**Kick-off: pocket rechargeable foil shaver**

Our retail customers want a dry foil shaver for travellers: small enough for a jacket pocket, with a trimmer for sideburns, and charged straight from a wall socket with no lead or charger to carry. We plan 300,000 a year.

**Size.** In the pocket, at most 130 x 62 x 30 mm over everything that sticks out, and 120 g.

**Shaving.** A cutting width of at least 35 mm. Skin no more than 0.06 mm from the cutting edge. At least 6,000 cutting cycles a minute, with the trimmer in use or not.

**Running time.** 30 minutes after an overnight charge of 16 hours.

**Mains.** 220 V, 50 Hz. The pins are flat, 6.3 x 1.5 mm, 16 mm long, at 12.7 mm centres, to GB 1002. They must stand a 35 N push into the socket, and must be out of the way in the pocket. Double-insulated safety to IEC 60335-2-8.

**Handling.** No control may need more than 6 N. The shaver must not start in a bag, even with 25 N on its switch. The trimmer must stand 3 N at its teeth in use. Hair must come out without tools, and must stay out of the drive.

**Surroundings.** Bathrooms and hotel rooms, 5 to 40 °C, damp air, hair dust. Dry use only.

**Cost.** Aim for US$5 ex works, packed.

**Our works.** We are a plastics and pressed-metal shop with an assembly line. We have no electroforming, and one press die holds at most 600 punches.

# The design

**What the brief asks of the drive and the insulation**

The hard points are the size with a mains plug inside, the running time, and live parts close to the hand. I design the plug for 40 N and the locked switch for 30 N, a little over the brief.

**Fitting motor, cell and plug into a pocket**

1. *A small DC motor, not a vibrating armature.* An armature shaver runs at mains frequency and would need an inverter on a battery. A 130-size motor (20 x 15 x 25 mm, 1.2 V, 7,400 rpm) is cheap and runs from one cell.

2. *An AA NiMH cell (800 mAh) beside the motor.* In line, head, drive and cell would take 26.7 + 56 + 50.3 + 1.3 = 134 mm, over the 130 allowed. Stacked, they take 15 + 14.3 + 2.6 = 32 mm, over the 30. Side by side, the body is 54 mm wide and the whole shaver 114.2 mm long. The charging board takes the motor's other side.

3. *A frame between two covers.* The frame, in ABS V0, carries motor, cell, switch, trimmer and board, so they can be fitted before the case closes. Both covers are ABS V0 with 1.3 mm walls. Four screws go through the rear cover into bosses of the front one.

4. *Plug blades that slide.* Folding blades would need an open recess in the back. Sliding ones lie inside, with their tips 0.5 mm below the base. They travel 16.5 mm and then project 16 mm. A sprung knob locks them at both ends. Its collar bears on 2.6 x 0.8 mm of the rear cover, so 40 N gives 40 / 2.1 = 19 MPa, where ABS yields at about 40. A shutter on the carrier closes the knob's slot while the plug is out.

**Charging at this price**

5. *A capacitor supply.* An isolated switching supply needs a transformer and more parts, which US$5 does not allow. Two class X2 capacitors in parallel, 820 and 180 nF, pass 2π x 50 x 1 µF x 220 V = 69 mA, or 62 mA mean after the rectifier. A single one of 1 µF could be taller than the 16 mm that the case has room for. The price is that the cell and motor are live on charge. Foil, cutter, trimmer and case screws are therefore held by plastic alone, and raised lips and collars in the rear cover give 8 mm of creepage from the cell to seam and screws.

**Cutting through a punched foil**

6. *The foil.* Electroforming is not open to us. I punch 0.05 mm hard stainless strip and form it to a 7 mm arch. It has 566 hexagonal holes, 0.5 x 1.3 mm, 24 slits and six round holes to hang it by: 596 punches. At 0.7 mm pitch instead of 0.9, the holes alone would need about 730. The head's cheeks rise 0.8 mm past the arch, so a flat surface meets them first.

7. *The cutter.* 29 hardened blades stand at 1.3 mm pitch in a glass-filled nylon block. They span 36.5 mm and cover 38.7 mm with the stroke. A coil spring, squeezed 1.9 mm at about 0.9 N/mm, presses them on the foil with 1.7 N.

8. *The drive.* A pin 1.1 mm off the shaft's axis runs in a fork and gives a 2.2 mm stroke. The fork belongs to an acetal bridge on two flexible arms, because a sliding guide would collect hair and add friction. Each arm is 0.8 mm thick and 23.4 mm long: 3 x 2,700 x 0.8 x 1.1 / 23.4² = 13 MPa, or 18 MPa if play and flexing stretch the swing to 1.5 mm at speed. At 7,400 bends a minute fatigue governs, so the arms need a life test. The load of 2.2 N, trimmer included, needs 2.2 x 1.1 = 2.4 N·mm, against 3.7 available from the motor.

9. *Keeping hair out.* The driver passes through a slot in the frame's bulkhead. Two 15 mm wide shields on the bridge, one each side of the bulkhead, cover the slot without rubbing.

**Head, switch and trimmer**

10. *The head pulls off.* Two sprung levers hook it with 1 mm barbs, and a round button on each side releases them. The foil carrier snaps out of the head, and the cutter snaps off its driver.

11. *Two motions to start.* A slider alone could be pushed on in a bag. Here a button in the slider must first go down at least 0.7 mm to take its lugs under a rib. At 30 N the lugs see 32 MPa, also below the yield of ABS. Two ridges on the slider stand level with the button and 12 mm apart, so that a thumb can sink between them but a flat object can't.

12. *The trimmer is driven only when raised.* A trimmer that always ran would add about 0.6 N of drag to every shave. Raising the flap swings a fork over a fin on the bridge, which then shakes the moving blade. Two leaf springs click the flap shut or open, at 97°. A rib across its outside, 2 mm wide and 1 mm high, keeps the shut flap from bowing away from them.

**Making it**

- Covers, frame, head, flap and controls: injection-moulded ABS, with draft and cored bosses. Covers, head frame and foil carrier are sprayed silver.
- Cutter block and plug carrier: moulded round their blades, which have keyed roots or holes.
- Bridge: one acetal moulding, with no weld line allowed in the arms.
- Cutter and trimmer blades: stamped 420 stainless, hardened to 54 HRC, ground.
- Contacts, wipers and the flap's detent springs: stamped, bent where needed, and plated.
- Eccentric: turned brass, with press fits for shaft and pin.
- Bought: motor, cell, capacitors, lamp, pins, screws.

**Order of assembly**

1. Stake the fixed contacts into the frame.
2. Lay in lock button, spring, contact carrier and moving contact; push the slider through and stake it.
3. Build the trimmer on its flap, lay in the leaf springs and pin the flap.
4. Fit the head catches and their springs.
5. Stake in the board with its wipers and capacitors; solder the lamp.
6. Press the pin into the eccentric and the eccentric onto the motor's shaft, lay the motor in, and screw the bridge down over its bearing.
7. Fit the cell on its pad, solder the wires, lay in the plug.
8. Close the covers and drive four screws.
9. Fit cutter spring, cutter and head; test running, lock, charging and insulation.

**Check against the brief**

- Size: met, 114.2 x 55.6 x 26.2 mm over buttons and switch, with the plug in and the trimmer shut.
- Mass: met, about 105 g.
- Cutting width: met, 38.7 mm.
- Skin to edge: met, 0.05 mm where the blades touch.
- Cutting rate: to be measured with the trimmer raised. A 7,000 rpm motor would miss it there, at an estimated 5,800 cycles a minute. So the motor is wound for 7,400: 5,800 x 7,400 / 7,000 = 6,130. That is only 2% over, on an estimate. Folded, it is 6,800 to 7,900.
- Running time: not shown yet, to be timed after a 16-hour charge. With 820 nF alone, a 600 mAh cell and the slower motor it would be 31 minutes, but 28 with the capacitor 10% low. With 1 µF and 800 mAh, 10% low, and with 6% more current for the faster motor, it is 31 x 0.9 / 0.82 / 1.06 = 32 minutes. That leaves 7% for mains voltage, heat and the cell's spread; if the timing falls short, the small capacitor must grow.
- Pins: met in size and place, and in the pocket they lie 0.5 mm inside the base. The 35 N push is met by calculation.
- Controls under 6 N: met by calculation at the head catches. With return springs of 0.45 mm wire they would let go at 5.4 to 6.3 N. The springs are of 0.43 mm wire, for 6.3 x (0.43 / 0.45)⁴ = 5.3 N at most; the head's hold is to be tested with them. The lock button and the plug's knob need 3.4 N each and the slider about 5 N. The trimmer's click is to be tested: I estimate 2.5 to 5.4 N at its teeth to fold it.
- No start in a bag: a 25 N push along the locked switch is met by calculation at 30 N. With ridges 1 mm lower than the button, a flat object that presses it down and also pushes the slider could still switch on, as 0.7 mm is enough. So ridges and button both end 2.2 mm above the cover. Something narrower than the 12 mm between the ridges can still reach the button, and 3.4 N down with 5 N along would switch on. This stays open: the ridges must stand closer or higher, then be tested in a packed bag, and under a thumb for the 6 N.
- Trimmer, 3 N: missed by estimate, and to be tested. I expect about 4 N from a flap that doesn't give, but one that gives could leave 2.5 N, or 4 / 1.6. The rib makes the flap about 2.8 times as stiff flatwise, which helps only while it is shut. Raised, it stands on edge over its springs. It is 8 mm deep that way and should give far less, but the rib adds hardly anything, so I reckon with 2.5 N until the test. Leaf springs 1.2 times as stiff would hold 3 N, but folding could then take 5.4 x 1.2 = 6.5 N. So flap and hinge must first be changed to give less.
- Hair out without tools: met. Hair kept from the drive: to be tested.
- Safety to IEC 60335-2-8, 5 to 40 °C and damp air: to be tested. The resistor that discharges the capacitors gives off about 0.18 W beside the frame. Neither it nor the rectifier is in the model yet; both need a place on the board.
- Cost: not costed; parts, labour and packing have to be priced before release. The capacitor supply, the 130-size motor and the single cell serve it.

Known weak spots:

- With the head off, the cutter rattles on its driver, so the motor should then run for seconds only.
- The outermost row of holes on each side lies past the blades' working arc and cuts nothing. Nor do the slits, which lie beyond the ends of the stroke.
- The case has no room for a capacitor taller than the 18 x 10 x 16 mm type.
- The plug wipers just reach the blades as shaped; their bend must be set for pressure on first samples.

The wipers' final bend is not in the model that follows; it can be settled on first samples.

design.py (build123d, millimetres) builds the pieces and their assembly, and ends with product, the parts list, where each made piece names the folder of its shop programs. Its other words: bodies: what moves as one, the first standing still; joins: how the copies of a body hold; joints: a tree, each at 0 in the pose drawn; stops: copies that meet at the end of a range; loops: pins that close a linkage; followers: pushed along until they touch; springs: their two ends; cables: drawn only; order: each copy with the way it comes from, and how far; show: about six seconds of the product at work; stands: false if it is held, hung or bolted down; along: threaded on before the wire is fixed; pushed: stays until it is moved on; limbs: a latch, tab or flap that bends as part of its piece; yearly: how many are made in a year; spec: the ratings, loads, sizes and flows of such a product. Part 1 of 2:

FILE: design.py
"""Pocket rechargeable foil shaver with a locking switch, a flip-up trimmer and a sliding mains plug."""
from functools import cache
from math import acos, atan2, cos, degrees, hypot, radians, sin

from build123d import *


SUB, TRIM, BOTH = Mode.SUBTRACT, Mode.INTERSECT, (1, -1)
DRAFT, PLAY, SLIP, GAP, BEND_R = 0.6, 0.1, 0.15, 0.2, 0.5
COVER, WALL, RIB, POST_D, STAKE_D, STAKE_H = 1.3, 1.5, 1.2, 3.2, 1.2, 0.5

# Case. Its origin is the middle of the head joint: x across, y toward the base, z toward the front.
WIDTH, THICK, LENGTH, CORNER, BAND = 54, 24, 87.5, 2.5, 1.6
BEVEL_IN, BASE_IN, CROWN_IN, CROWN_H, SHOULDER_R = 1.8, 0.2, 9, 1.7, 2.2
SIDE, TOP, SEAM = WIDTH / 2, THICK / 2, THICK / 4
PANEL_L, PANEL_W, PANEL_T, RELEASE_Y, RELEASE_D = 48, 10.4, 0.3, 21.5, 6.4
LAMP_Y, LAMP_D = 68.5, 2
ROOM, DECK_TOP, DECK = SIDE - WALL, TOP - 2, TOP - 2 - RIB
SCREW_X, PIVOT_Y, SCREW_Y, SCREW_SEAT = 21, 9, 81.5, -5
BOSS_D, BOSS_END, PILOT_D, CLEAR_D = 4.9, SCREW_SEAT + WALL, 1.85, 2.4  # for ST2.2 screws
SHROUD_Z = 2  # the cell is live on charge: lip and collars rise so far, for 8 mm of creepage to seam and screws
SCREWS = [(s * SCREW_X, y) for y in (PIVOT_Y, SCREW_Y) for s in BOTH]

# Head. Its pieces are drawn with z out of the head joint and y toward the front.
HEAD_LENGTH, CHEEK_LEAN, SIDE_LEAN = 26.7, 2, 1.2
INSET_L, INSET_W, INSET_T = 20, 11, 1.1
WINDOW_X, SEAT_Z, SEAT_R, RAIL_Z = 22.4, 16.4, 1.9, 19.8
FOIL_R, FOIL_Z, FOIL_WIDTH = 7, 18.9, 44.2
HOLE_W, SLIT_W, SLIT_L, SLIT_X = 0.5, 0.15, 1.7, 20.8
HOLE_L, HOLE_PITCH, HOLES, ROW_ANGLE, ROWS = 1.3, 0.9, 44, 12.5, 13
HOLE = [(s * x * HOLE_W / 2, s * (y * HOLE_L / 2 - x * y * GAP)) for s in BOTH for x, y in ((1, -1), (1, 1), (0, 1))]
SLIT = [(s * SLIT_L / 2, s * y * SLIT_W / 2) for s in BOTH for y in (-1, 1)]
MESH = [(HOLE_PITCH * (k - (HOLES - 1 - row % 2) / 2), ROW_ANGLE * (row - ROWS // 2)) for row in range(ROWS) for k in range(HOLES - row % 2)]
SLITS = [(s * SLIT_X, ROW_ANGLE * (row - ROWS / 2)) for row in range(1, ROWS) for s in BOTH]
HEAD_ROOM, WINDOW_Y, LEDGE_Z, SKIRT_Z, GUIDE_L = 24.2, 8.3, 14.4, 12.2, 8
FOIL_T, FOIL_LEG, STUD_D, STUD_H, STUD_Z, STUD_X = 0.05, 3.4, 1.4, 0.6, 17.1, (-15, 0, 15)
BLADES, BLADE_PITCH, BLADE_T, BLADE_R, BLADE_RELIEF = 29, 1.3, 0.15, FOIL_R - FOIL_T, 2
BLOCK_W, BLOCK_T, SOCKET_L, SOCKET_PLAY, FLOAT, RISE = 8.8, 2.5, 10.7, 0.3, 0.8, 0.9

# Drive
MOTOR_Y, MOTOR_D, MOTOR_FLATS, MOTOR_L, TAG_X, TAG_L = 29, 20, 15, 25, 7.5, 2.5
BEARING_D, BEARING_L, CAP_D, CAP_L, CRUSH, MOTOR_END = 6, 1.6, 10, 2, 0.04, MOTOR_Y + MOTOR_L
THROW, BALANCE, ECCENTRIC_D, ECCENTRIC_L, ECCENTRIC_Y, ECCENTRIC_CHAMFER = 1.1, 0.5, 8, 10, 23, 0.3
SHAFT_D, SHAFT_L, PIN_L, PIN_IN, PRESS = 2, 9.5, 8, 3.5, 0.02
SHAFT_IN, FORK_END = SHAFT_L - MOTOR_Y + ECCENTRIC_Y, ECCENTRIC_Y - ECCENTRIC_L - 0.5
BAR_Y, BAR_T, YOKE_Y, YOKE_T, BRIDGE_Z, SHIELD_X, SHIELD_Z = 1.9, 2, 27.3, 1.4, 2, 7.5, 4.7
NECK_W, FORK_W = 6, SHAFT_D + 3.4
ARM_X, ARM_T, FOOT_X, FOOT_Y, FOOT_D = 9.3, 0.8, 5.7, 25.4, 4.4  # the arms bear 13 MPa at full stroke
FEET = [(s * FOOT_X, FOOT_Y) for s in BOTH]
DRIVER_W, DRIVER_H, DRIVER_L, BARB, BARB_W, BARB_Y = 4, 3, 13.2, 0.35, 2, -11
FIN_Y, FIN_L, FIN_T, FIN_Z = SOCKET_L + FLOAT - FOIL_Z, 3, 1.3, 7.7
BARB_WINDOW = -BARB_Y - BARB - RISE - FOIL_Z, DRIVER_L + FLOAT - FOIL_Z
CELL_X, CELL_Y, CELL_Z, CELL_D, CELL_L = 17.1, 77, -3.1, 14.3, 50.3  # IEC HR6 (AA)
CELL_TAB_W, CELL_TAB_UP, CELL_TAB_T = 2, 5.5, 0.15
CRADLE_Y, MOTOR_PAD, CELL_PAD = (MOTOR_END + PLAY, 75.3), (0, 35.5), (16.5, 66)
PAD_L, PAD_W, PAD_T, PAD_ROOM = 18, 10, 4, 2.8
MOTOR_PAD_Z, CELL_PAD_Z = -MOTOR_FLATS / 2 - PAD_ROOM, CELL_Z + CELL_D / 2 - GAP + PAD_ROOM
WIRE_D, CLIP_Z, CLIPS = 1.1, 2, [(18.7, 15), (10.2, CRADLE_Y[0] + RIB / 2)]

# Head catches, drawn about their pivots
LATCH_X, LATCH_Z, HOOK_W, HOOK_H, HOOK_BARB, HUB_D, HUB_H, CATCH_SWING, SEAT_X = 21.5, 3.5, 1.2, 4.6, 1, 7.2, 6.6, 6, 19.6
HOOK_SLOT = LATCH_X - PLAY, LATCH_X + 2 * HOOK_W + PLAY
DRIVER_SLOT = NECK_W / 2 + THROW + 0.6  # at speed the neck swings further than the throw
SLOTS = [(-DRIVER_SLOT, DRIVER_SLOT, DRIVER_H - PLAY), (*HOOK_SLOT, HOOK_H), (-HOOK_SLOT[1], -HOOK_SLOT[0], HOOK_H)]  # in the bulkhead

# Coil springs as outer diameter, wire and fitted length
CUTTER_COIL = COIL_D, COIL_WIRE, _ = 3, 0.3, FOIL_Z - BLOCK_T - DRIVER_L
LOCK_COIL = LOCK_D, _, LOCK_L = 2.6, 0.3, 3.5
RETURN_COIL = RETURN_D, _, RETURN_L = 3.5, 0.43, 7

# Switch, drawn about the lock button when off
SWITCH_X, WELL_Y, BUTTON_Y, TRAVEL = 13.3, 26.9, 23.8, 4.5
SLIDER_L, SLIDER_W, SLIDER_H, GUARD_L, GUARD_H, GRIP_PITCH = 31.8, 9.5, 2.4, 14.4, 1.8, 0.7  # the guard's ridges end level with the button
BUTTON_W, BUTTON_T, BUTTON_H, MARK_X, MARK_D = 7, 2.4, 5.4, 5.4, 0.9
WELL_L, WELL_W = SLIDER_L + TRAVEL + PLAY, SLIDER_W + 0.3
RIM = 0.9  # the least wall that fills
LOCK, LOCK_RIB, LOCK_PLAY, LUG_X, LUG_T, LUG_H, CUP_D = 1.1, 0.7, 0.4, 4.8, 1.8, 1, 4.6
LEGS, LEG_D, SHOULDER_D, CARRIER_T = (5.7, 13.7), 2, 2.9, 1.4
CARRIER_Z, CHEEK_Y = DECK - LUG_H - LOCK - CARRIER_T, CUP_D / 2 + PLAY + RIB
CLICK_D, CLICK_Y, CLICK_ROOT, CLICK_T, CLICK, CLICK_FLANK = 2.4, 28, 17.4, 1, 0.65, 40  # the detent's post and arms
FINGER_X, FINGER_Y, FINGER_W, FINGER_T = 2.5, 3.5, 1.8, 0.25
TRACK_Y, TRACK_W, TRACK_T, TRACK_STUD = 14.3, 2.8, 0.3, 5.4

# Trimmer, drawn about its hinge
SURROUND_X, SURROUND_Y, SURROUND_Z, SURROUND_R = 19.2, (-11.6, 3.6), TOP + 0.5, 1.4
POCKET_X, POCKET_REAR, FLAP_L, FLAP_R, GROOVES, GROOVE_PITCH = 17.3, 2.4, 6.4, 1.8, 53, 0.6
COMB_X, COMB_TIP, COMB_STEP, TEETH, TOOTH_PITCH, TOOTH_GAP, TOOTH_L = 15.8, 8.5, 6.9, 30, 1, 0.45, 1.4
HINGE_Y, HINGE_Z, POCKET_Z = -6.7, TOP - 1.1, TOP - 3.9
HINGE_D, HINGE_L, HINGE_BORE, HINGE_EYE = 1.2, 6, 1.16, 1.3  # the pins' knurl, 1.28 across, bites into the flap
FLAP_Z, COMB_T, TOOTH_T, KNIFE_T, EDGE, LAND = 0.6, 0.3, 0.22, 0.25, 25, 0.1
FOLLOWER_T, PRESSER_T, PRESSER_BOW, KNIFE_X, STAKE_X, STAKE_Y = 0.9, 0.12, 0.35, 11.7, 14.2, 3.8
HEEL_Y, PEG_X, PEG_Y, PEG_L, PEG_W, DRIVE_X, DRIVE_D, FORK_X, FUNNEL_H = 2.3, 8.1, 4.8, 2.8, 2, 3.3, 1.5, 2.7, 2.8
NOSE_H, NOSE_R, NOSE_W, NOSE_LEADS = 2.44, 2.6, 2, (31, 27)  # raised or shut, a corner of each nose stands this angle past its centre
LEAF_T, LEAF_W, LEAF_X, LEAF_L, LEAF_Z, KERB = 0.2, 3.7, 10.9, 12.4, HINGE_Z - 2.37, 0.45  # the raised flap bears 4 N at its teeth if it doesn't give
POCKET_FRONT, FLAP_X, KNIFE_TIP = HINGE_Y - FLAP_R - GAP, POCKET_X - PLAY, COMB_TIP - 0.4
KNIFE_Z = FLAP_Z - COMB_T - KNIFE_T
PRESSER_Z = KNIFE_Z - FOLLOWER_T - PLAY - PRESSER_T
LIP = HINGE_Y - POCKET_FRONT, SURROUND_Z - HINGE_Z  # the open flap leans on the pocket's lip
FLAP_OPEN = degrees(atan2(*LIP) + acos(FLAP_R / hypot(*LIP)))
NOSE_CORNERS = [tuple(Vector(0, -NOSE_H / cos(radians(lead))).rotate(Axis.Z, -angle))[:2]
                for lead, angle in zip(NOSE_LEADS, (FLAP_OPEN - NOSE_LEADS[0], NOSE_LEADS[1]))]

# Plug, drawn about its knob when slid in; flat blades to GB 1002
PRONG_W, PRONG_T, PRONG_PITCH, PRONG_OUT, PRONG_SUNK, PRONG_ROOT, PRONG_BARE = 6.3, 1.5, 12.7, 16, 0.5, -3.2, 2
PLUG_Y, PLUG_TRAVEL, PLUG_X, PLUG_L, PLUG_Z, SHUTTER_T = 63.5, PRONG_OUT + PRONG_SUNK, 6, 9.6, 3 - TOP, 1
KNOB_W, KNOB_L, KNOB_LOCK, KNOB_PRESS, COLLAR_W, COLLAR_TOP, DISH_W = 3.6, 6, 0.8, 1.1, 6.4, -6, 11
KNOB_ROOF, DISH_Z, SHUTTER_Z = COLLAR_TOP + KNOB_PRESS, PLUG_Z - KNOB_LOCK - RIM, PLUG_Z + SHUTTER_T
CHANNEL_X, CHANNEL_Y = 4.7, 62
GATE_ROOM = COLLAR_W + 1.2, 2  # notches beside the knob's collar clear its gate's vestige, either way round

# Charging board
BOARD_Z, BOARD_T, BOARD_POSTS, BOARD_HOLE = 6.5, 1, [(-19, 30), (-13.5, 79.3), (8, 79.3)], 2
NOTCH_X, NOTCH_Y = CHANNEL_X + 0.3, CHANNEL_Y - 0.5
BOARD = [(-21.9, 27), (-10.3, 27), (-10.3, 55.6), (11, 55.6), (11, 81.5), (NOTCH_X, 81.5), (NOTCH_X, NOTCH_Y),
         (-NOTCH_X, NOTCH_Y), (-NOTCH_X, 81.5), (-16.5, 81.5), (-16.5, 76.5), (-21.9, 76.5)]
WIPER_X, WIPER_Y, WIPER_W, WIPER_T, TAB_W, LAMP_X, LEAD_PITCH = 7.1, 67, 2.5, 0.2, 1.2, -19.2, 2.54
WIRE_HOLES = [(9.4, 57.4), (9.5, 75), (1.4, 58.4)]  # to the cell's plus and minus, and to the motor
FILM_L, FILM_PITCH, FILM_LEAD = 18, 15, 0.8
CAPACITOR, SMALL_CAPACITOR = (-15.9, 43, 10, 16), (-12.6, 66, 6, 12)  # x, y, width and height
FILM_HOLES = [(x, y + s * FILM_PITCH / 2) for x, y, _, _ in (CAPACITOR, SMALL_CAPACITOR) for s in BOTH]


def ramp(rise, angle, t):
    """The straight length that lifts a strip's crest by rise."""
    return (rise - (2 * BEND_R + t) * (1 - cos(radians(angle)))) / sin(radians(angle))


# Contact strips as length, angle, length ...
FINGER_RUN = 5.3, 32, ramp(DECK + PLAY - CARRIER_Z, 32, FINGER_T), -64, 0.7
TRACK_RUN = 7.2, 90, 2.4
WIPER_RUN = 3, 20, ramp(BOARD_Z - WIPER_T - PRONG_W / 2, 20, WIPER_T), -50, 1
TAB_RUN = 0.5, -90, 1.5
WIPER_HOLES = [(s * WIPER_X, WIPER_Y - TAB_RUN[0] - BEND_R - WIPER_T / 2) for s in BOTH]

INSETS = [Rot(0, 0, 90 - 90 * s) * Pos(SIDE, 0) * Rot(0, -90 - SIDE_LEAN, 0) for s in BOTH]
CUTTERS = [Plane.YZ.offset(BLADE_PITCH * (k - (BLADES - 1) / 2) - BLADE_T / 2).location for k in range(BLADES)]
PRONGS = [Plane.YZ.offset((s * PRONG_PITCH - PRONG_T) / 2).location for s in BOTH]


def prism(face, x, y, z0, z1, draft=0, mode=Mode.ADD):
    """Extrudes a sketch at (x, y) from z0 to z1; it narrows by draft on the way."""
    return extrude(Plane((x, y, z0), x_dir=(1, 0, 0), z_dir=(0, 0, z1 - z0)) * face, abs(z1 - z0), taper=draft, mode=mode)


def pad(x0, x1, y0, y1, z0, z1, draft=0, mode=Mode.ADD, r=0):
    with BuildSketch() as s:
        Rectangle(abs(x1 - x0), abs(y1 - y0))
        if r:
            fillet(s.vertices(), r)
    return prism(s.sketch, (x0 + x1) / 2, (y0 + y1) / 2, z0, z1, draft, mode)


def block(x, y, width, length, z0, z1, draft=0, mode=Mode.ADD, r=0):
    return pad(x - width / 2, x + width / 2, y - length / 2, y + length / 2, z0, z1, draft, mode, r)


def post(x, y, d, z0, z1, draft=0, mode=Mode.ADD):
    with BuildSketch() as s:
        Circle(d / 2)
    return prism(s.sketch, x, y, z0, z1, draft, mode)


def oval(x, y, width, length, z0, z1, draft=0, mode=Mode.ADD):
    with BuildSketch() as s:
        SlotOverall(max(width, length), min(width, length), rotation=90 if length > width else 0)
    return prism(s.sketch, x, y, z0, z1, draft, mode)


def stud(x, y, d, head, z0, z1, staked):
    """A stud down to z1 with its heat-staked head, or as moulded with the same volume."""
    post(x, y, d, z0, z1 - (0 if staked else STAKE_H * (head / d) ** 2))
    if staked:
        post(x, y, head, z1, z1 - STAKE_H)


def strip(run, t, width, plane=Plane.XZ):
    """A bent strip that starts along x with its underside on z = 0."""
    with BuildSketch(plane) as s:
        with BuildLine():
            edge = Line((0, t / 2), (run[0], t / 2))
            for angle, length in zip(run[1::2], run[2::2]):
                edge = JernArc(edge @ 1, edge % 1, BEND_R + t / 2, angle)
                edge = Line(edge @ 1, edge @ 1 + (edge % 1) * length)
        trace(line_width=t)
    extrude(s.sketch, width / 2, both=True)


def level(z, side, base, wall):
    with BuildSketch(Plane.XY.offset(z)) as s:
        RectangleRounded(WIDTH - 2 * side, 2 * (LENGTH - base), CORNER - wall)
    return s.sketch


@cache
def case(wall=0):
    """The front of the case from the seam up, or the room inside it: a steep bevel, a round shoulder and a shallow crown."""
    flat, edges = CROWN_IN + wall, (BEVEL_IN + 0.7 * wall, BASE_IN + wall)
    crown = [level(TOP - wall - CROWN_H * k**2, *(flat + k * (edge - flat) for edge in edges), wall) for k in (1, 0.5, 0)]
    shoulder = TOP - wall - CROWN_H
    with BuildPart() as p:
        loft([level(SEAM, 1.1 * wall, wall, wall), crown[0]])
        loft(crown)
        fillet(p.edges().filter_by_position(Axis.Z, shoulder - PLAY, shoulder + PLAY), SHOULDER_R - wall)
        split(bisect_by=Plane.XZ, keep=Keep.BOTTOM)
    return p.part


def band(length):
    """A slice of the whole case at the head joint."""
    with BuildPart() as p:
        extrude(case().faces().sort_by(Axis.Y)[0], -length)
        mirror(about=Plane.XY)
        pad(-SIDE, SIDE, 0, length, -SEAM, SEAM)
    return p.part


def cover():
    with BuildPart() as p:
        add(case())
        add(case(COVER), mode=SUB)
        pad(-WIDTH, WIDTH, -1, BAND + 0.15, TOP + 1, 0, DRAFT, SUB)
    return p.part


def beyond_cover():
    """All that lies beyond the middle of a cover's wall: it trims bosses and ribs."""
    with BuildPart() as p:
        pad(-SIDE, SIDE, 0, LENGTH, SEAM, THICK)
        add(case(COVER / 2), mode=SUB)
    return p.part


def make_front_cover():
    with BuildPart() as p:
        for x, y in SCREWS:
            post(x, y, BOSS_D, TOP, BOSS_END + 2 * GAP, DRAFT)
            post(x, y, BOSS_D - 2 * GAP, BOSS_END + 2 * GAP, BOSS_END, 30)  # lead-in
            post(x, y, PILOT_D, BOSS_END, TOP - 1.6, DRAFT, SUB)
        add(beyond_cover(), mode=SUB)
        add(cover())
        oval(SWITCH_X, WELL_Y, WELL_W + 2 * (RIM + SLIP), WELL_L + 2 * (RIM + SLIP), DECK, TOP + 1, mode=SUB)
        block(0, 0, 2 * (SURROUND_X + SLIP), 2 * (SURROUND_Y[1] + SLIP), DECK, TOP + 1, mode=SUB, r=SURROUND_R + SLIP)
        for y in (BUTTON_Y, BUTTON_Y - TRAVEL):  # marks for off and on
            post(MARK_X, y, MARK_D, TOP - PLAY, TOP + GAP)
    return p.part


def make_rear_cover():
    """Its edge shows."""
    first, last = PLUG_Y - KNOB_L / 2, PLUG_Y + PLUG_TRAVEL + KNOB_L / 2
    rail_x, rail_z, shoulder = PLUG_X + 0.3, -PRONG_W / 2 - RIB - 0.3, CELL_Y - CELL_L - 0.3
    with BuildPart() as tongues:  # they close the bulkhead's slots, and lap them from behind
        for x0, x1, height in SLOTS:
            pad(x0 + PLAY, x1 - PLAY, GAP, BAND, -TOP, -height / 2 - GAP, DRAFT)
            pad(x0 + PLAY, x1 - PLAY, GAP, BAND + 2 * GAP, -TOP, BOSS_END, DRAFT)
            pad(x0 - 1, x1 + 1, BAND + GAP, BAND + GAP + RIB, -TOP, BOSS_END, DRAFT)
        add(band(2 * BAND), mode=TRIM)
    with BuildPart() as p:
        for y in (MOTOR_PAD[1], CELL_Y - 5):
            block(CELL_X, y, 10, RIB, -TOP, CELL_Z - 4, DRAFT)
        extrude(cell_seat(), CELL_L, mode=SUB)
        block(*MOTOR_PAD, PAD_L, PAD_W, -TOP, MOTOR_PAD_Z)
        pad(-rail_x - RIB, rail_x + RIB, PLUG_Y - PLUG_L / 2 - WALL, LENGTH - WALL - 0.5, -TOP, rail_z, DRAFT)  # plug track with its rails
        pad(-rail_x, rail_x, 0, LENGTH, rail_z, PLUG_Z, DRAFT, SUB)
        for s in BOTH:
            block(s * (CHANNEL_X + 1), MOTOR_END - 3.5, RIB, 5, -TOP, CRUSH - MOTOR_FLATS / 2, DRAFT)  # presses the motor's cap into its seat
            pad(s * (ROOM - RIB), s * (ROOM + 0.05), 2 * BAND, SCREW_Y, -TOP, BOSS_END, DRAFT)  # lip
            post(s * SCREW_X, PIVOT_Y, HUB_D, -TOP, BOSS_END, DRAFT)
            post(s * SCREW_X, SCREW_Y, HUB_D, -TOP, SHROUD_Z, DRAFT)
        for x, y0, y1 in ((ROOM - RIB, shoulder, SCREW_Y), (SCREW_X, shoulder, shoulder + RIB), (SCREW_X, SCREW_Y - 2.5, SCREW_Y)):
            pad(x, ROOM + 0.05, y0, y1, -TOP, SHROUD_Z, DRAFT)  # the lip rises round the cell
        add(beyond_cover().mirror(Plane.XY), mode=SUB)
        add([cover().mirror(Plane.XY), tongues.part])
        for x, y in SCREWS:
            post(x, y, BOSS_D, -TOP - 1, SCREW_SEAT, DRAFT, SUB)
            post(x, y, CLEAR_D, SCREW_SEAT, BOSS_END, mode=SUB)
            post(x, y, BOSS_D + PLAY, SHROUD_Z, BOSS_END, DRAFT, SUB)
        pad(-DISH_W / 2, DISH_W / 2, first - 2, last + RIB, -TOP - 1, DISH_Z, mode=SUB, r=1.5)
        pad(-KNOB_W / 2 - PLAY, KNOB_W / 2 + PLAY, first - PLAY, last + PLAY, -TOP, PLUG_Z, mode=SUB)
        for y in (PLUG_Y, PLUG_Y + PLUG_TRAVEL):  # lock grooves
            block(0, y, COLLAR_W + GAP, KNOB_L + GAP, PLUG_Z - KNOB_LOCK, PLUG_Z, mode=SUB)
            block(0, y, *GATE_ROOM, PLUG_Z - KNOB_LOCK, PLUG_Z, mode=SUB)
    return p.part

def cell_seat():
    with BuildSketch(Plane.XZ.offset(-CELL_Y)) as s:
        with Locations((CELL_X, CELL_Z)):
            Circle(CELL_D / 2 + GAP)
    return s.sketch


def saddle(y, d, length, way, z=0):
    """Cuts a seat for a boss of the motor, open toward way along z."""
    with BuildSketch(Plane.XZ.offset(-y)) as s:
        SlotCenterPoint((0, z + way * d), (0, z), d)
    extrude(s.sketch, -length, mode=SUB)


@cache
def frame_room():
    """The room before the frame's bulkhead, and that under its deck and sloping shoulders."""
    foot = TOP + SEAM - 0.9
    with BuildPart() as p:
        pad(-ROOM - GAP, ROOM + GAP, BAND - GAP, LENGTH - WALL + GAP, -TOP - 1, DECK, DRAFT, r=1)
        pad(-ROOM - foot, ROOM + foot, -LENGTH, LENGTH - WALL + foot, -TOP - 1, TOP, 45, TRIM)
        pad(-WIDTH, WIDTH, -2 * HEAD_LENGTH, 0.25, -TOP, TOP, DRAFT)
    return p.part


def head_guides():
    """They enter the head and centre it"""
    with BuildPart() as p:
        for s in BOTH:
            pad(s * (SURROUND_X - WALL), s * (SURROUND_X - PLAY), -GUIDE_L, 1, POCKET_Z, -TOP, DRAFT)
            pad(s * (LATCH_X + 0.3), s * ROOM, -GUIDE_L, 1, TOP, HOOK_H / 2 + 0.5, DRAFT)
        add(Plane.XZ.location * head_room(SLIP), mode=TRIM)
    return p.part

def trimmer_surround():
    bar_z, floor_z, kerb_y = HINGE_Z + PLAY, POCKET_Z - 1, HINGE_Y + LEAF_W / 2 + 1.1
    with BuildPart() as p:
        pad(-SURROUND_X, SURROUND_X, *SURROUND_Y, bar_z, SURROUND_Z, r=SURROUND_R)
        fillet(p.edges().group_by(Axis.Z)[-1], 0.4)
        pad(-SURROUND_X, SURROUND_X, POCKET_FRONT - RIB, SURROUND_Y[1], bar_z, floor_z, DRAFT, r=SURROUND_R)
        add(trimmer_pocket(), mode=SUB)
        pad(-POCKET_X, POCKET_X, POCKET_FRONT, kerb_y, POCKET_Z, LEAF_Z + KERB)  # bed of the detent springs
        for x, half in ((0, FORK_X + THROW + 0.25), *((s * LEAF_X, NOSE_W / 2 + 2 * GAP) for s in BOTH)):  # windows for fork and noses
            pad(x - half, x + half, SURROUND_Y[0], kerb_y + 0.7, floor_z, bar_z, DRAFT, SUB)
        for s in BOTH:
            block(s * LEAF_X, HINGE_Y, LEAF_L - 1.4, LEAF_W + GAP, floor_z, LEAF_Z, mode=SUB)
            block(s * LEAF_X, HINGE_Y, LEAF_L + GAP, LEAF_W + GAP, LEAF_Z + KERB, LEAF_Z, mode=SUB)
            pad(s * (COMB_X + 0.4), s * (POCKET_X + 0.5), kerb_y + 1, -1, POCKET_Z, HINGE_Z + FLAP_Z, DRAFT)  # rest of the shut flap
            block(s * PEG_X, HINGE_Y + PEG_Y, RIB, 3, POCKET_Z, HINGE_Z + PRESSER_Z - STAKE_H - GAP)  # backs its pegs against a thumb
    return p.part


def trimmer_pocket():
    with BuildPart() as p:
        pad(-POCKET_X, POCKET_X, POCKET_FRONT, POCKET_REAR, SURROUND_Z, POCKET_Z, DRAFT)
    return p.part


def plug_channel():
    """A blind box over the knob's slot. It walls the slot off from the live parts; its rim holds the carrier down and backs the shutter"""
    with BuildPart() as p:
        for s in BOTH:
            pad(s * (CHANNEL_X - COVER), s * CHANNEL_X, CHANNEL_Y, LENGTH, DECK, SHUTTER_Z + PLAY, DRAFT)
        pad(-CHANNEL_X, CHANNEL_X, CHANNEL_Y, CHANNEL_Y + COVER, DECK, KNOB_ROOF + RIB + GAP, DRAFT)
        pad(-SIDE, SIDE, LENGTH - WALL - GAP, LENGTH, -TOP, -SEAM, mode=SUB)
        add(frame_room(), mode=TRIM)
    return p.part


def mounts():
    """What stands under the deck to hold motor, bridge, cell, wires and catches"""
    with BuildPart() as p:
        block(0, MOTOR_Y - PLAY - RIB / 2, 2 * FOOT_X + FOOT_D, RIB, DECK, BRIDGE_Z, DRAFT)
        saddle(MOTOR_Y - BEARING_L, BEARING_D, BEARING_L, -1, -CRUSH)  # the bridge's yoke clamps the bearing against it
        block(0, MOTOR_END + PLAY + RIB / 2, 2 * (TAG_X - 0.4), RIB, DECK, -2, DRAFT)
        saddle(MOTOR_END, CAP_D, CAP_L, -1)
        for x, y in FEET:  # the bridge's bosses, tied to the motor's wall
            block(x, y + 2, POST_D, 2, DECK, BRIDGE_Z, DRAFT)
            post(x, y, FOOT_D + GAP, DECK, BRIDGE_Z, DRAFT)
            post(x, y, PILOT_D, BRIDGE_Z, DECK, DRAFT, SUB)
        for x, y in zip((CLIPS[1][0], CELL_PAD[0] - PAD_W / 2), CRADLE_Y):
            pad(x, SCREW_X, y, y + RIB, DECK, CLIP_Z, DRAFT)
        block(CELL_X - 2, CELL_Y + 3, RIB, 5.4, DECK, CLIP_Z, DRAFT)
        block(*CELL_PAD, PAD_W, PAD_L + 1, DECK, CELL_PAD_Z)
        for x, y in CLIPS:  # each grips two wires, clear of the drive
            block(x, y, 3 * WIRE_D, RIB, DECK, CLIP_Z, DRAFT)
            block(x, y, WIRE_D, 2 * RIB, CLIP_Z, CLIP_Z + 2.5 * WIRE_D, mode=SUB)
        extrude(cell_seat(), CELL_L, mode=SUB)
        for s in BOTH:
            pad(s * (SEAT_X - COVER), s * SEAT_X, RELEASE_Y - 2.5, CELL_Y - CELL_L - PLAY, DECK, CELL_Z, DRAFT)  # spring seat and its brace
            block(s * (SEAT_X + 1), RELEASE_Y, 3.6, RIB, DECK, HUB_H / 2 + 2 * GAP, DRAFT)
            block(s * SCREW_X, PIVOT_Y, 2 * RIB, HUB_D + 0.8, DECK, HUB_H / 2 + PLAY, DRAFT)  # keeps the catch on its pivot
    return p.part


def make_frame(staked=True):
    with BuildPart() as p:
        pad(-SIDE, SIDE, 0, LENGTH, -SEAM, SEAM)
        fillet(p.edges().filter_by(Axis.Z).group_by(Axis.Y)[-1], CORNER)
        pad(GAP - ROOM, ROOM - GAP, -SEAM, LENGTH - WALL - GAP, SEAM, DECK_TOP, 45)
        add(band(BAND))
        with BuildSketch(Plane.YZ.offset(SIDE - PANEL_T), Plane.YZ.offset(-SIDE)):  # a sunk panel carries on the line of the head's inset
            SlotOverall(2 * PANEL_L, PANEL_W)
            split(bisect_by=Plane.YZ.offset(BAND))
        extrude(amount=PANEL_T, mode=SUB)
        add([frame_room(), trimmer_pocket()], mode=SUB)
        add([head_guides(), trimmer_surround()])
        with Locations((0, HINGE_Y, HINGE_Z)):
            Cylinder(HINGE_EYE / 2, 2 * SURROUND_X, rotation=(0, 90, 0), mode=SUB)
        oval(SWITCH_X, WELL_Y, WELL_W + 2 * RIM, WELL_L + 2 * RIM, DECK_TOP, TOP)
        oval(SWITCH_X, WELL_Y, WELL_W, WELL_L, DECK_TOP, TOP, mode=SUB)

        # The lock's ribs, on which the button rides while on; the detent's post; switch slots and contact seats
        middle, slot = BUTTON_Y - TRAVEL / 2, BUTTON_T + TRAVEL + 2 * GAP
        pad(SWITCH_X - LUG_X - GAP, SWITCH_X + LUG_X + 2 * GAP, middle - slot / 2, BUTTON_Y - LUG_T / 2 - LOCK_PLAY, DECK, DECK - LOCK_RIB)
        post(SWITCH_X, middle + CLICK_Y, CLICK_D, DECK, CARRIER_Z)
        block(SWITCH_X, middle, BUTTON_W + 2 * GAP, slot, DECK - 1, DECK_TOP, mode=SUB)
        for y, d in ((0, CUP_D), (LEGS[1], SHOULDER_D)):
            oval(SWITCH_X, middle + y / 2, d + 0.3, y + d + TRAVEL + 2 * GAP, DECK, DECK_TOP, mode=SUB)
        for x in (SWITCH_X + FINGER_X, SWITCH_X - FINGER_X):
            pad(x - TRACK_W / 2 - PLAY, x + TRACK_W / 2 + PLAY, TRACK_Y - TRACK_RUN[0] - 1, TRACK_Y + PLAY, DECK, DECK + TRACK_T, mode=SUB)
            stud(x, TRACK_Y - TRACK_STUD, STAKE_D, STAKE_D + 0.9, DECK + TRACK_T, DECK, staked)

        add([mounts(), plug_channel()])
        for x, y in BOARD_POSTS:
            post(x, y, 2 * BOARD_HOLE, DECK, BOARD_Z + BOARD_T)
            stud(x, y, BOARD_HOLE - GAP, 3, BOARD_Z + BOARD_T, BOARD_Z, staked)

        # Openings for bosses, driver, hooks, plug blades, buttons and lamp
        for x, y in SCREWS:
            post(x, y, BOSS_D + 0.3, HUB_H / 2, DECK_TOP, DRAFT, SUB)
        for x0, x1, height in SLOTS:
            pad(x0 - PLAY, x1 + PLAY, -PLAY, 2 * BAND, -TOP, height / 2 + GAP, DRAFT, SUB)
        for s in BOTH:
            block(s * PRONG_PITCH / 2, LENGTH, PRONG_T + 2 * GAP, 4, -PRONG_W / 2 - GAP, PRONG_W / 2 + GAP, mode=SUB)
        with Locations((SIDE, RELEASE_Y + GAP), (-SIDE, RELEASE_Y + GAP)):
            Cylinder(RELEASE_D / 2 + 2 * GAP, 4, rotation=(0, 90, 0), mode=SUB)
        with Locations((-SIDE, LAMP_Y)):
            Cylinder(LAMP_D / 2 + PLAY, 4, rotation=(0, 90, 0), mode=SUB)
    return p.part


def side_view(x, half, lean, length=HEAD_LENGTH, full=0.62):
    with BuildSketch(Plane.YZ.offset(x).rotated((0, -lean, 0))) as s:
        with BuildLine():
            for k in BOTH:
                Bezier((k * half, 0), (k * (half - 0.2), full * length), (k * full * half, length), (0, length))
            Line((-half, 0), (half, 0))
        make_face()
    return s.sketch


@cache
def nose():
    """The head's outer form: a flat side, a bevelled cheek and a crown like the case's."""
    crown = [side_view(SIDE - CROWN_IN + k * (CROWN_IN - BEVEL_IN), TOP - CROWN_H * k**2, k * CHEEK_LEAN) for k in (1, 0.5, 0)]
    with BuildPart() as p:
        loft([side_view(SIDE, SEAM + 0.3, SIDE_LEAN, INSET_L + 2.7, 0.82), crown[0]])
        loft(crown)
        extrude(crown[-1], CROWN_IN - SIDE)
        fillet(p.edges().sort_by_distance((SIDE - BEVEL_IN, 0, HEAD_LENGTH))[0], 1.2)
        mirror(about=Plane.YZ)
    return p.part


@cache
def head_room(play=0):
    """The inside of the head"""
    with BuildPart() as p:
        for z, x, y in ((-0.5, HEAD_ROOM + PLAY, TOP - 1.55), (LEDGE_Z, HEAD_ROOM - PLAY, WINDOW_Y + 0.7)):
            with BuildSketch(Plane.XY.offset(z)):
                RectangleRounded(2 * (x - play), 2 * (y - play), 3.5 - play)
        loft(ruled=True)
        for s in BOTH:  # ribs; the window cuts them down to the catch bars
            pad(s * (LATCH_X - WALL), s * (LATCH_X + PLAY), -TOP, TOP, LEDGE_Z, 1, DRAFT, SUB)
        block(0, 0, 2 * (HEAD_ROOM - GAP), 9, LEDGE_Z, HEAD_LENGTH - 4, DRAFT)
        with BuildSketch(Plane.XZ.offset(-FOIL_R)):  # notch for the trimmer
            RectangleRounded(2 * SURROUND_X + 0.3, GAP - 2 * SURROUND_Y[0], SURROUND_R + PLAY)
        extrude(amount=-TOP)
    return p.part


def head_window():
    with BuildPart() as p:
        block(0, 0, 2 * WINDOW_X + 0.5, 2 * WINDOW_Y + 0.3, HEAD_LENGTH, LATCH_Z, DRAFT)
    return p.part


def carrier_seat(play=0):
    with BuildSketch(Plane.XZ) as s:
        with Locations((0, SEAT_Z + play)):
            RectangleRounded(2 * (WINDOW_X - play), HEAD_LENGTH, SEAT_R, align=(Align.CENTER, Align.MIN))
    return s.sketch


def inset_seat(out=1):
    with BuildPart() as p:
        oval(0, 0, 2 * INSET_L + GAP, INSET_W + GAP, -out, INSET_T)
        post(INSET_L / 2, 0, STAKE_D + SLIP, INSET_T, 3 * INSET_T)
    return p.part


def make_head_frame():
    with BuildPart() as p:
        add(nose())
        add([head_room(), head_window()], mode=SUB)
        extrude(carrier_seat(), THICK, both=True, mode=SUB)
        with Locations(INSETS):
            add(inset_seat(), mode=SUB)
    return p.part


def make_side_inset():
    with BuildPart() as p:
        oval(0, 0, 2 * INSET_L, INSET_W, 0, INSET_T)
        split(bisect_by=Plane.YZ.offset(PLAY))
        post(INSET_L / 2, 0, STAKE_D, INSET_T, 2 * INSET_T)
    return p.part


def make_foil_carrier():
    lip, heel, wall, barb = (FOIL_R + 0.6, RAIL_Z), (FOIL_R + 2.9, SEAT_Z), WINDOW_Y - GAP, WINDOW_Y + 0.4
    with BuildPart() as p:
        with BuildSketch(Plane.YZ):
            with BuildLine():
                RadiusArc(lip, heel, FOIL_R)
                Polyline(heel, (0, SEAT_Z), (0, RAIL_Z), lip)
            make_face()
            mirror(about=Plane.YZ)
        extrude(amount=SIDE, both=True)
        extrude(carrier_seat(PLAY), THICK, both=True, mode=TRIM)
        add(nose(), mode=TRIM)

        # Skirt with its barbs, ramped both ways so that a finger pushes it out, and the studs that hold the foil
        block(0, 0, 2 * WINDOW_X - GAP, 2 * WINDOW_Y - GAP, SEAT_Z + SEAT_R + PLAY, SKIRT_Z, DRAFT)
        with BuildSketch(Plane.YZ):
            Polygon((0, SKIRT_Z), (wall, SKIRT_Z), (barb, LEDGE_Z - 0.8), (barb, LEDGE_Z - 0.5), (wall, LEDGE_Z + GAP), (0, LEDGE_Z + GAP), align=None)
            mirror(about=Plane.YZ)
        extrude(amount=4, both=True)
        block(0, 0, WIDTH, 2 * FOIL_R, FOIL_Z - FOIL_LEG - GAP, RAIL_Z, mode=SUB)
        block(0, 0, 2 * (WINDOW_X - RIB), 2 * FOIL_R + GAP, SKIRT_Z, FOIL_Z - FOIL_LEG, DRAFT, SUB)
        with Locations([(x, s * FOIL_R, STUD_Z) for x in STUD_X for s in BOTH]):
            Cylinder(STUD_D / 2, 2 * STUD_H, rotation=(90, 0, 0))
    return p.part


def make_foil():
    with BuildPart() as p:
        with BuildSketch(Plane.YZ):
            SlotCenterPoint((0, -FOIL_R), (0, 0), 2 * FOIL_R)
            offset(amount=-FOIL_T, mode=SUB)
            split(bisect_by=Plane.XZ.offset(FOIL_LEG), keep=Keep.BOTTOM)
        extrude(amount=FOIL_WIDTH / 2, both=True)
        with Locations([(x, 0, STUD_Z - FOIL_Z) for x in STUD_X]):
            Cylinder((STUD_D + GAP) / 2, THICK, rotation=(90, 0, 0), mode=SUB)
        for outline, places in ((SLIT, SLITS), (HOLE, MESH)):
            with BuildSketch(mode=Mode.PRIVATE) as s:
                Polygon(*outline)
            punch = prism(s.sketch, 0, 0, FOIL_R - GAP, FOIL_R + GAP, mode=Mode.PRIVATE)
            with Locations([Pos(x, 0) * Rot(angle, 0, 0) for x, angle in places]):
                add(punch, mode=SUB)
    return p.part


def make_cutter_blade(stock=0):
    """Both edges of its ground arc cut. The arc's ends curve away from the foil"""
    with BuildPart() as p:
        with BuildSketch() as s:
            Circle(BLADE_R + stock)
            Rectangle(2 * (FOIL_R - STUD_H - PLAY), FOIL_R + stock, align=(Align.CENTER, Align.MIN), mode=TRIM)
            fillet([v for v in s.vertices() if v.Y > 1], BLADE_RELIEF)
            Trapezoid(BLOCK_W - 2 * RIB, 1.6, 60, align=(Align.CENTER, Align.MAX))  # dovetail root
        extrude(amount=BLADE_T)
    return p.part


def make_cutter_block():
    """Moulded round the blades. One wall of its socket is a tongue; both have a window, so it snaps on either way round"""
    width, height = DRIVER_W + GAP, DRIVER_H + SOCKET_PLAY
    with BuildPart() as p:
        block(0, 0, DRIVER_W + 2 * RIB, DRIVER_H + 2 * RIB, -BLOCK_T, -SOCKET_L, DRAFT, r=0.4)
        block(0, 0, width, height, -SOCKET_L, -BLOCK_T, DRAFT, SUB)
        block(0, (RIB - height) / 2, 2 * DRIVER_W, RIB, -SOCKET_L, -BLOCK_T, DRAFT, SUB)
        block(0, 0, BARB_W + 2 * SOCKET_PLAY, BLOCK_W, *BARB_WINDOW, mode=SUB)
        block(0, 0, BLADE_PITCH * (BLADES + 0.4), BLOCK_W, 0, -BLOCK_T)
        with Locations(CUTTERS):
            add(make_cutter_blade(), mode=SUB)
    return p.part


def make_spring(d, wire, length):
    with BuildPart() as p:
        post(0, 0, d, 0, length)
        post(0, 0, d - 2 * wire, 0, length, mode=SUB)
    return p.part

def make_bridge():
    """A fork on two leaf arms, whose yoke clamps the motor's bearing. Its driver carries the trimmer's fin and the cutter"""
    side, face, start = DRIVER_W / 2, DRIVER_H / 2, (Align.CENTER, Align.MIN)
    with BuildPart() as p:
        with BuildSketch() as s:
            with Locations((0, BAR_Y)):
                Rectangle(2 * ARM_X + ARM_T, YOKE_Y + YOKE_T - BAR_Y, align=start)
            with Locations((0, BAR_Y + BAR_T)):
                RectangleRounded(2 * ARM_X - ARM_T, YOKE_Y - BAR_Y - BAR_T, 0.5, align=start, mode=SUB)
                Rectangle(FORK_W, FORK_END - BAR_Y - BAR_T, align=start)
                Rectangle(SHAFT_D + PLAY, FORK_END - BAR_Y - BAR_T, align=start, mode=SUB)
            with Locations(FEET):
                Circle(FOOT_D / 2)
                Rectangle(FOOT_D, YOKE_Y + YOKE_T - FOOT_Y, align=start)
                Circle(CLEAR_D / 2, mode=SUB)
        extrude(amount=BRIDGE_Z, both=True)
        with BuildSketch():  # webs brace fork and bar against the cutter's swing
            Polygon((FORK_W / 2, BAR_Y + BAR_T), (ARM_X - WALL, BAR_Y + BAR_T), (FORK_W / 2, FORK_END - 1), align=None)
            mirror(about=Plane.YZ)
        extrude(amount=RIB / 2, both=True)
        with BuildSketch(Plane.XZ.offset(-YOKE_Y)):
            Circle(BEARING_D / 2 + WALL)
            split(bisect_by=Plane.XZ)
        extrude(amount=-YOKE_T)
        saddle(YOKE_Y, BEARING_D, YOKE_T, 1)
        with BuildSketch():
            Polygon((0, BAR_Y + 1), (0, -DRIVER_L), (side, -DRIVER_L), (side, FIN_Y), (NECK_W / 2, FIN_Y),
                    (NECK_W / 2, BAR_Y + 1), align=None)  # the floating cutter stops on the neck's shoulders
            mirror(about=Plane.YZ)
        extrude(amount=face, both=True)
        for y, z in ((-GAP - RIB, -SHIELD_Z), (BAR_Y, BOSS_END + GAP)):  # two shields straddle the bulkhead: a labyrinth that keeps hair out
            pad(-SHIELD_X, SHIELD_X, y, y + RIB, z, SHIELD_Z)
        with BuildSketch(Plane.XY.offset(face)):
            Polygon((0, FIN_Y + PLAY), (0.2, FIN_Y + PLAY), (FIN_T / 2, FIN_Y + 1), (FIN_T / 2, FIN_Y + FIN_L), (0, FIN_Y + FIN_L), align=None)
            mirror(about=Plane.YZ)
        extrude(amount=FIN_Z - face, taper=DRAFT)
        with BuildSketch(Plane.YZ):  # barbs
            Polygon((GAP - DRIVER_L, 0), (GAP - DRIVER_L, face), (BARB_Y - GAP, face + BARB), (BARB_Y, face + BARB), (BARB_Y + BARB, face), (BARB_Y + BARB, 0), align=None)
            mirror(about=Plane.XZ)
        extrude(amount=BARB_W / 2, both=True)
        with BuildSketch(Plane.XZ.offset(DRIVER_L)):  # the spring's end coil grips this peg
            Circle((COIL_D + PLAY) / 2 - COIL_WIRE)
        extrude(amount=3 * COIL_WIRE)
        chamfer(p.edges().sort_by(Axis.Y)[0], COIL_WIRE)
    return p.part

def make_foam_pad():
    """One damps the motor, and one presses the cell into its cradle"""
    with BuildPart() as p:
        block(0, 0, PAD_L, PAD_W, 0, PAD_T, r=1)
    return p.part


def make_motor():
    """Size 130, with its two solder tags. The shaft shows at the cap, where the press backs it"""
    with BuildPart() as p:
        with BuildSketch():
            Circle(MOTOR_D / 2)
            Rectangle(2 * MOTOR_D, MOTOR_FLATS, mode=TRIM)
        extrude(amount=-MOTOR_L)
        post(0, 0, BEARING_D, 0, BEARING_L)
        post(0, 0, CAP_D, -MOTOR_L, -MOTOR_L - CAP_L)
        post(0, 0, SHAFT_D + 0.04, SHAFT_L, -MOTOR_L - CAP_L, mode=SUB)
        for s in BOTH:
            block(s * TAG_X, 0, 0.3, 1.5, -MOTOR_L, -MOTOR_L - TAG_L)
    return p.part


def make_pin(d, length):
    with BuildPart() as p:
        post(0, 0, d, 0, length)
        chamfer(p.edges().filter_by(GeomType.CIRCLE), d / 10)
    return p.part


def make_eccentric():
    """Its body stands off the shaft, away from the pin, as a balancer"""
    with BuildPart() as p:
        post(0, 0, ECCENTRIC_D, 0, ECCENTRIC_L)
        chamfer(p.edges().filter_by(GeomType.CIRCLE), ECCENTRIC_CHAMFER)
        post(0, BALANCE, SHAFT_D - PRESS, 0, SHAFT_IN + GAP, mode=SUB)
        post(0, BALANCE + THROW, SHAFT_D - PRESS, ECCENTRIC_L, ECCENTRIC_L - PIN_IN, mode=SUB)
    return p.part


def make_screw():
    """Pan head ST2.2 x 9.5"""
    with BuildPart() as p:
        with BuildSketch(Plane.XZ):
            Polygon((0, -9.5), (0.2, -9.5), (1.1, -7.7), (1.1, 0), (2.1, 0), (2.1, 1.1), (1.4, 1.8), (0, 1.8), align=None)
        revolve(axis=Axis.Z)
        for size in ((2.2, 0.5), (0.5, 2.2)):
            block(0, 0, *size, 0.8, 2, mode=SUB)
    return p.part


def make_cell():
    """AA, its plus toward the head"""
    with BuildPart() as p:
        post(0, 0, CELL_D, 0, CELL_L - 1.2)
        chamfer(p.edges().filter_by(GeomType.CIRCLE), 0.4)
        post(0, 0, 5, 0, CELL_L)
        for z in (-CELL_TAB_T, CELL_L):  # solder tabs
            pad(-CELL_TAB_W / 2, CELL_TAB_W / 2, -1.5, CELL_TAB_UP, z, z + CELL_TAB_T)
    return p.part


def make_head_catch():
    """A lever whose hook holds the head, and whose flange covers the hook's slot and stops it."""
    hook, ledge, flange = LATCH_X + PLAY - SCREW_X, -PIVOT_Y - LATCH_Z - GAP, BAND + 0.3 - PIVOT_Y
    barb, tip, arm, reach = hook - PLAY - HOOK_BARB, ledge - 3.3, ROOM - SCREW_X, RELEASE_Y - PIVOT_Y
    face, r, stop = arm + WALL + 0.8, RELEASE_D / 2, arm + flange * sin(radians(CATCH_SWING))
    with BuildPart() as p:
        with BuildSketch():
            Polygon((hook + HOOK_W + 0.3, 0), (hook, 0), (hook, ledge), (barb, ledge), (barb, ledge - 0.4),
                    (hook + 0.4, tip), (hook + 0.8, tip), (hook + HOOK_W, ledge), align=None)
        extrude(amount=HOOK_H / 2, both=True)
        with BuildSketch():
            Circle(HUB_D / 2)
            Polygon((0, 0), (0, flange + RIB), (-1, flange + RIB), (-1, flange), (stop, flange), (stop, flange + RIB), (stop - 0.6, flange + 2 * RIB),
                    (arm, 5), (arm, reach + r + RIB), (arm - WALL, reach + r + RIB), (arm - WALL, reach), (RIB, 3), align=None)
        extrude(amount=HUB_H / 2, both=True, taper=DRAFT)
        post(0, 0, BOSS_D, -HUB_H, HUB_H, mode=SUB)
        with BuildSketch(Plane.XY.shift_origin((0, reach, 0))):
            Polygon((arm - 1, 0), (face, 0), (face, r / 2), (face - 0.3, r - 0.3), (face - 0.7, r - 0.1), (arm - 1, r), align=None)
        revolve(axis=Axis((0, reach, 0), (1, 0, 0)))
        with Locations((SEAT_X + RETURN_L / 2 - SCREW_X, reach)):
            Cylinder(RETURN_D / 2 + GAP, RETURN_L, rotation=(0, 90, 0), mode=SUB)
    return p.part


def make_slider(staked=True):
    y, count = WELL_Y + TRAVEL / 2 - BUTTON_Y, int(SLIDER_L / 2 / GRIP_PITCH)
    grooves = [y + k * GRIP_PITCH for k in range(-count, count + 1)]
    with BuildPart() as p:
        oval(0, y, SLIDER_W, SLIDER_L, 0, SLIDER_H)
        with BuildSketch(Plane.YZ):
            with Locations([(place, SLIDER_H) for place in grooves if abs(place) > GUARD_L / 2 + 0.4]):
                Rectangle(0.3, 0.3, rotation=45)
        extrude(amount=SLIDER_W, both=True, mode=SUB)
        block(0, 0, SLIDER_W - 3 * GAP, GUARD_L, SLIDER_H, SLIDER_H + GUARD_H, 10)
        block(0, 0, 2 * SLIDER_W, GUARD_L - 2 * RIB, SLIDER_H + 0.3, BUTTON_H, mode=SUB)  # room for a thumb between the ridges

        # Cored out but for the button's guide; the legs' shoulders keep the stakes from clamping the deck
        oval(0, y, SLIDER_W - 2, SLIDER_L - 2, 0, RIB, mode=SUB)
        block(0, 0, SLIDER_W - 1, CUP_D + 2, 0, RIB)
        post(0, 0, CUP_D + GAP, 0, RIB, mode=SUB)
        oval(0, 0, BUTTON_W + GAP, BUTTON_T + GAP, 0, BUTTON_H, mode=SUB)
        for leg in LEGS:
            post(0, leg, SHOULDER_D, RIB, DECK - GAP - DECK_TOP)
            stud(0, leg, LEG_D, 3.4, RIB, CARRIER_Z - FINGER_T - DECK_TOP, staked)
    return p.part


def make_lock_button():
    with BuildPart() as p:
        oval(0, 0, BUTTON_W, BUTTON_T, -LUG_H, BUTTON_H, DRAFT)
        fillet(p.edges().group_by(Axis.Z)[-1], 0.7)
        block(0, 0, 2 * LUG_X, LUG_T, -LUG_H, 0)
        post(0, 0, CUP_D, -LUG_H, DECK_TOP - DECK + RIB - PLAY, DRAFT)
        post(0, 0, LOCK_D + GAP, -LUG_H, LOCK_L - LOCK - LUG_H, mode=SUB)
    return p.part


def make_contact_carrier():
    """Runs under the deck, seats the lock spring and backs the button. Its two tail arms click over the deck's post at off and on"""
    inner, flank, top = CLICK_D / 2 + GAP, radians(CLICK_FLANK), DECK - GAP - CARRIER_Z
    bump = TRAVEL / 2 - (CLICK_D / 2 - inner * cos(flank)) / sin(flank)
    with BuildPart() as p:
        with BuildSketch():
            with Locations((0, LEGS[1])):
                Rectangle(2 * (inner + CLICK_T), CLICK_Y + bump - LEGS[1], align=(Align.CENTER, Align.MIN))
            SlotCenterPoint((0, CLICK_Y), (0, CLICK_ROOT), 2 * inner, mode=SUB)
            with Locations([Pos(s * inner, CLICK_Y) * Rot(0, 0, 90 * s) for s in BOTH]):
                Trapezoid(2 * bump, GAP + CLICK, CLICK_FLANK, align=(Align.CENTER, Align.MIN))
        extrude(amount=CARRIER_T)
        oval(0, LEGS[1] / 2, CUP_D, LEGS[1] + CUP_D, 0, CARRIER_T)
        pad(-inner, inner, -CHEEK_Y, LEGS[0], 0, top)  # cheeks before and behind the button's cup
        block(0, 0, CUP_D, CUP_D + 2 * PLAY, CARRIER_T, top, mode=SUB)
        post(0, 0, LOCK_D - 0.8, CARRIER_T, CARRIER_T + 0.8)
        for y in LEGS:
            post(0, y, CUP_D - PLAY, CARRIER_T, top)
            post(0, y, LEG_D + GAP, 0, DECK, mode=SUB)
    return p.part


def make_moving_contact():
    """Its two fingers bridge the fixed contacts"""
    with BuildPart() as p:
        pad(2 * FINGER_Y - sum(LEGS), 0, -FINGER_X - FINGER_W / 2, FINGER_X + FINGER_W / 2, 0, FINGER_T)
        for s, leg in zip(BOTH, LEGS):
            strip(FINGER_RUN, FINGER_T, FINGER_W, Plane.XZ.offset(s * FINGER_X))
            post(FINGER_Y - leg, 0, LEG_D + GAP, 0, FINGER_T, mode=SUB)
    return p.part


def make_fixed_contact():
    """Flush with the deck, with a solder tag"""
    with BuildPart() as p:
        strip(TRACK_RUN, TRACK_T, TRACK_W)
        post(TRACK_STUD, 0, STAKE_D + SLIP, 0, TRACK_T, mode=SUB)
    return p.part


def make_wiper():
    """Soldered into the board; it rubs on a plug blade's edge"""
    with BuildPart() as p:
        strip(WIPER_RUN, WIPER_T, WIPER_W)
        strip(TAB_RUN, WIPER_T, TAB_W, Plane.XZ.rotated((0, 0, 180)))
    return p.part


def make_trimmer_flap(staked=True):
    with BuildPart() as p:
        with BuildSketch(Plane.YZ):
            Circle(FLAP_R)
            Polygon((0, 0), (FLAP_L, 0), (FLAP_L, FLAP_R - 0.4), (FLAP_L - FLAP_R, FLAP_R), (0, FLAP_R), align=None)
            split(bisect_by=Plane.XZ.offset(-FLAP_Z), keep=Keep.BOTTOM)
        extrude(amount=FLAP_X, both=True)
        with BuildSketch(Plane.XZ.offset(-0.4)):
            with Locations((0, FLAP_R)), GridLocations(GROOVE_PITCH, 0, GROOVES, 1):
                Rectangle(0.25, 0.25, rotation=45)
        extrude(amount=-2.6, mode=SUB)
        pad(1 - FLAP_X, FLAP_X - 1, 2.4, 4.4, FLAP_R - GAP, FLAP_R + 1, DRAFT)  # rib that keeps the shut flap from bowing off its detent springs
        for s in BOTH:  # hinge lugs, detent noses, the follower's guide pegs and the comb's studs
            with BuildSketch(Plane.YZ.offset(s * FLAP_X)):
                Circle(1.5)
                Rectangle(3, FLAP_Z + GAP, align=(Align.CENTER, Align.MIN))
            extrude(amount=-s * 4)
            with BuildSketch(Plane.YZ.offset(s * LEAF_X)):
                with BuildLine():
                    RadiusArc(*NOSE_CORNERS, -NOSE_R)
                    Polyline(NOSE_CORNERS[1], (1.4, -0.8), (1.4, FLAP_Z), (-FLAP_R, FLAP_Z), (-FLAP_R, 0), NOSE_CORNERS[0])
                make_face()
            extrude(amount=NOSE_W / 2, both=True)
            oval(s * PEG_X, PEG_Y, PEG_L, PEG_W, FLAP_Z, PRESSER_Z + PRESSER_T)
            stud(s * PEG_X, PEG_Y, STAKE_D, 2.5, FLAP_Z, PRESSER_Z, staked)
            stud(s * STAKE_X, STAKE_Y, STAKE_D, STAKE_D + 0.9, FLAP_Z, FLAP_Z - COMB_T, staked)
        with Locations([(s * (SURROUND_X - HINGE_L / 2), 0) for s in BOTH]):
            Cylinder(HINGE_BORE / 2, HINGE_L + 1, rotation=(0, 90, 0), mode=SUB)
    return p.part


def toothed(half, tip, gaps, r=0):
    with BuildSketch() as s:
        with Locations((0, (tip + HEEL_Y) / 2)):
            RectangleRounded(2 * half, tip - HEEL_Y, 0.6)
        with Locations((0, tip)), GridLocations(TOOTH_PITCH, 0, gaps, 1):
            SlotOverall(2 * TOOTH_L, TOOTH_GAP, rotation=90, mode=SUB)
        if r:
            fillet([v for v in s.vertices().group_by(Axis.Y)[-1] if abs(v.X) < gaps * TOOTH_PITCH / 2], r)
    return s.sketch


def bevel(tip, z, way):
    """Grinds the teeth to an edge that lies on the face z."""
    with BuildSketch(Plane.YZ) as s:
        with Locations(Location((tip, z + way * LAND), -way * EDGE)):
            Rectangle(6, 1, align=(Align.CENTER, Align.MIN if way > 0 else Align.MAX))
    extrude(s.sketch, SIDE, both=True, mode=SUB)
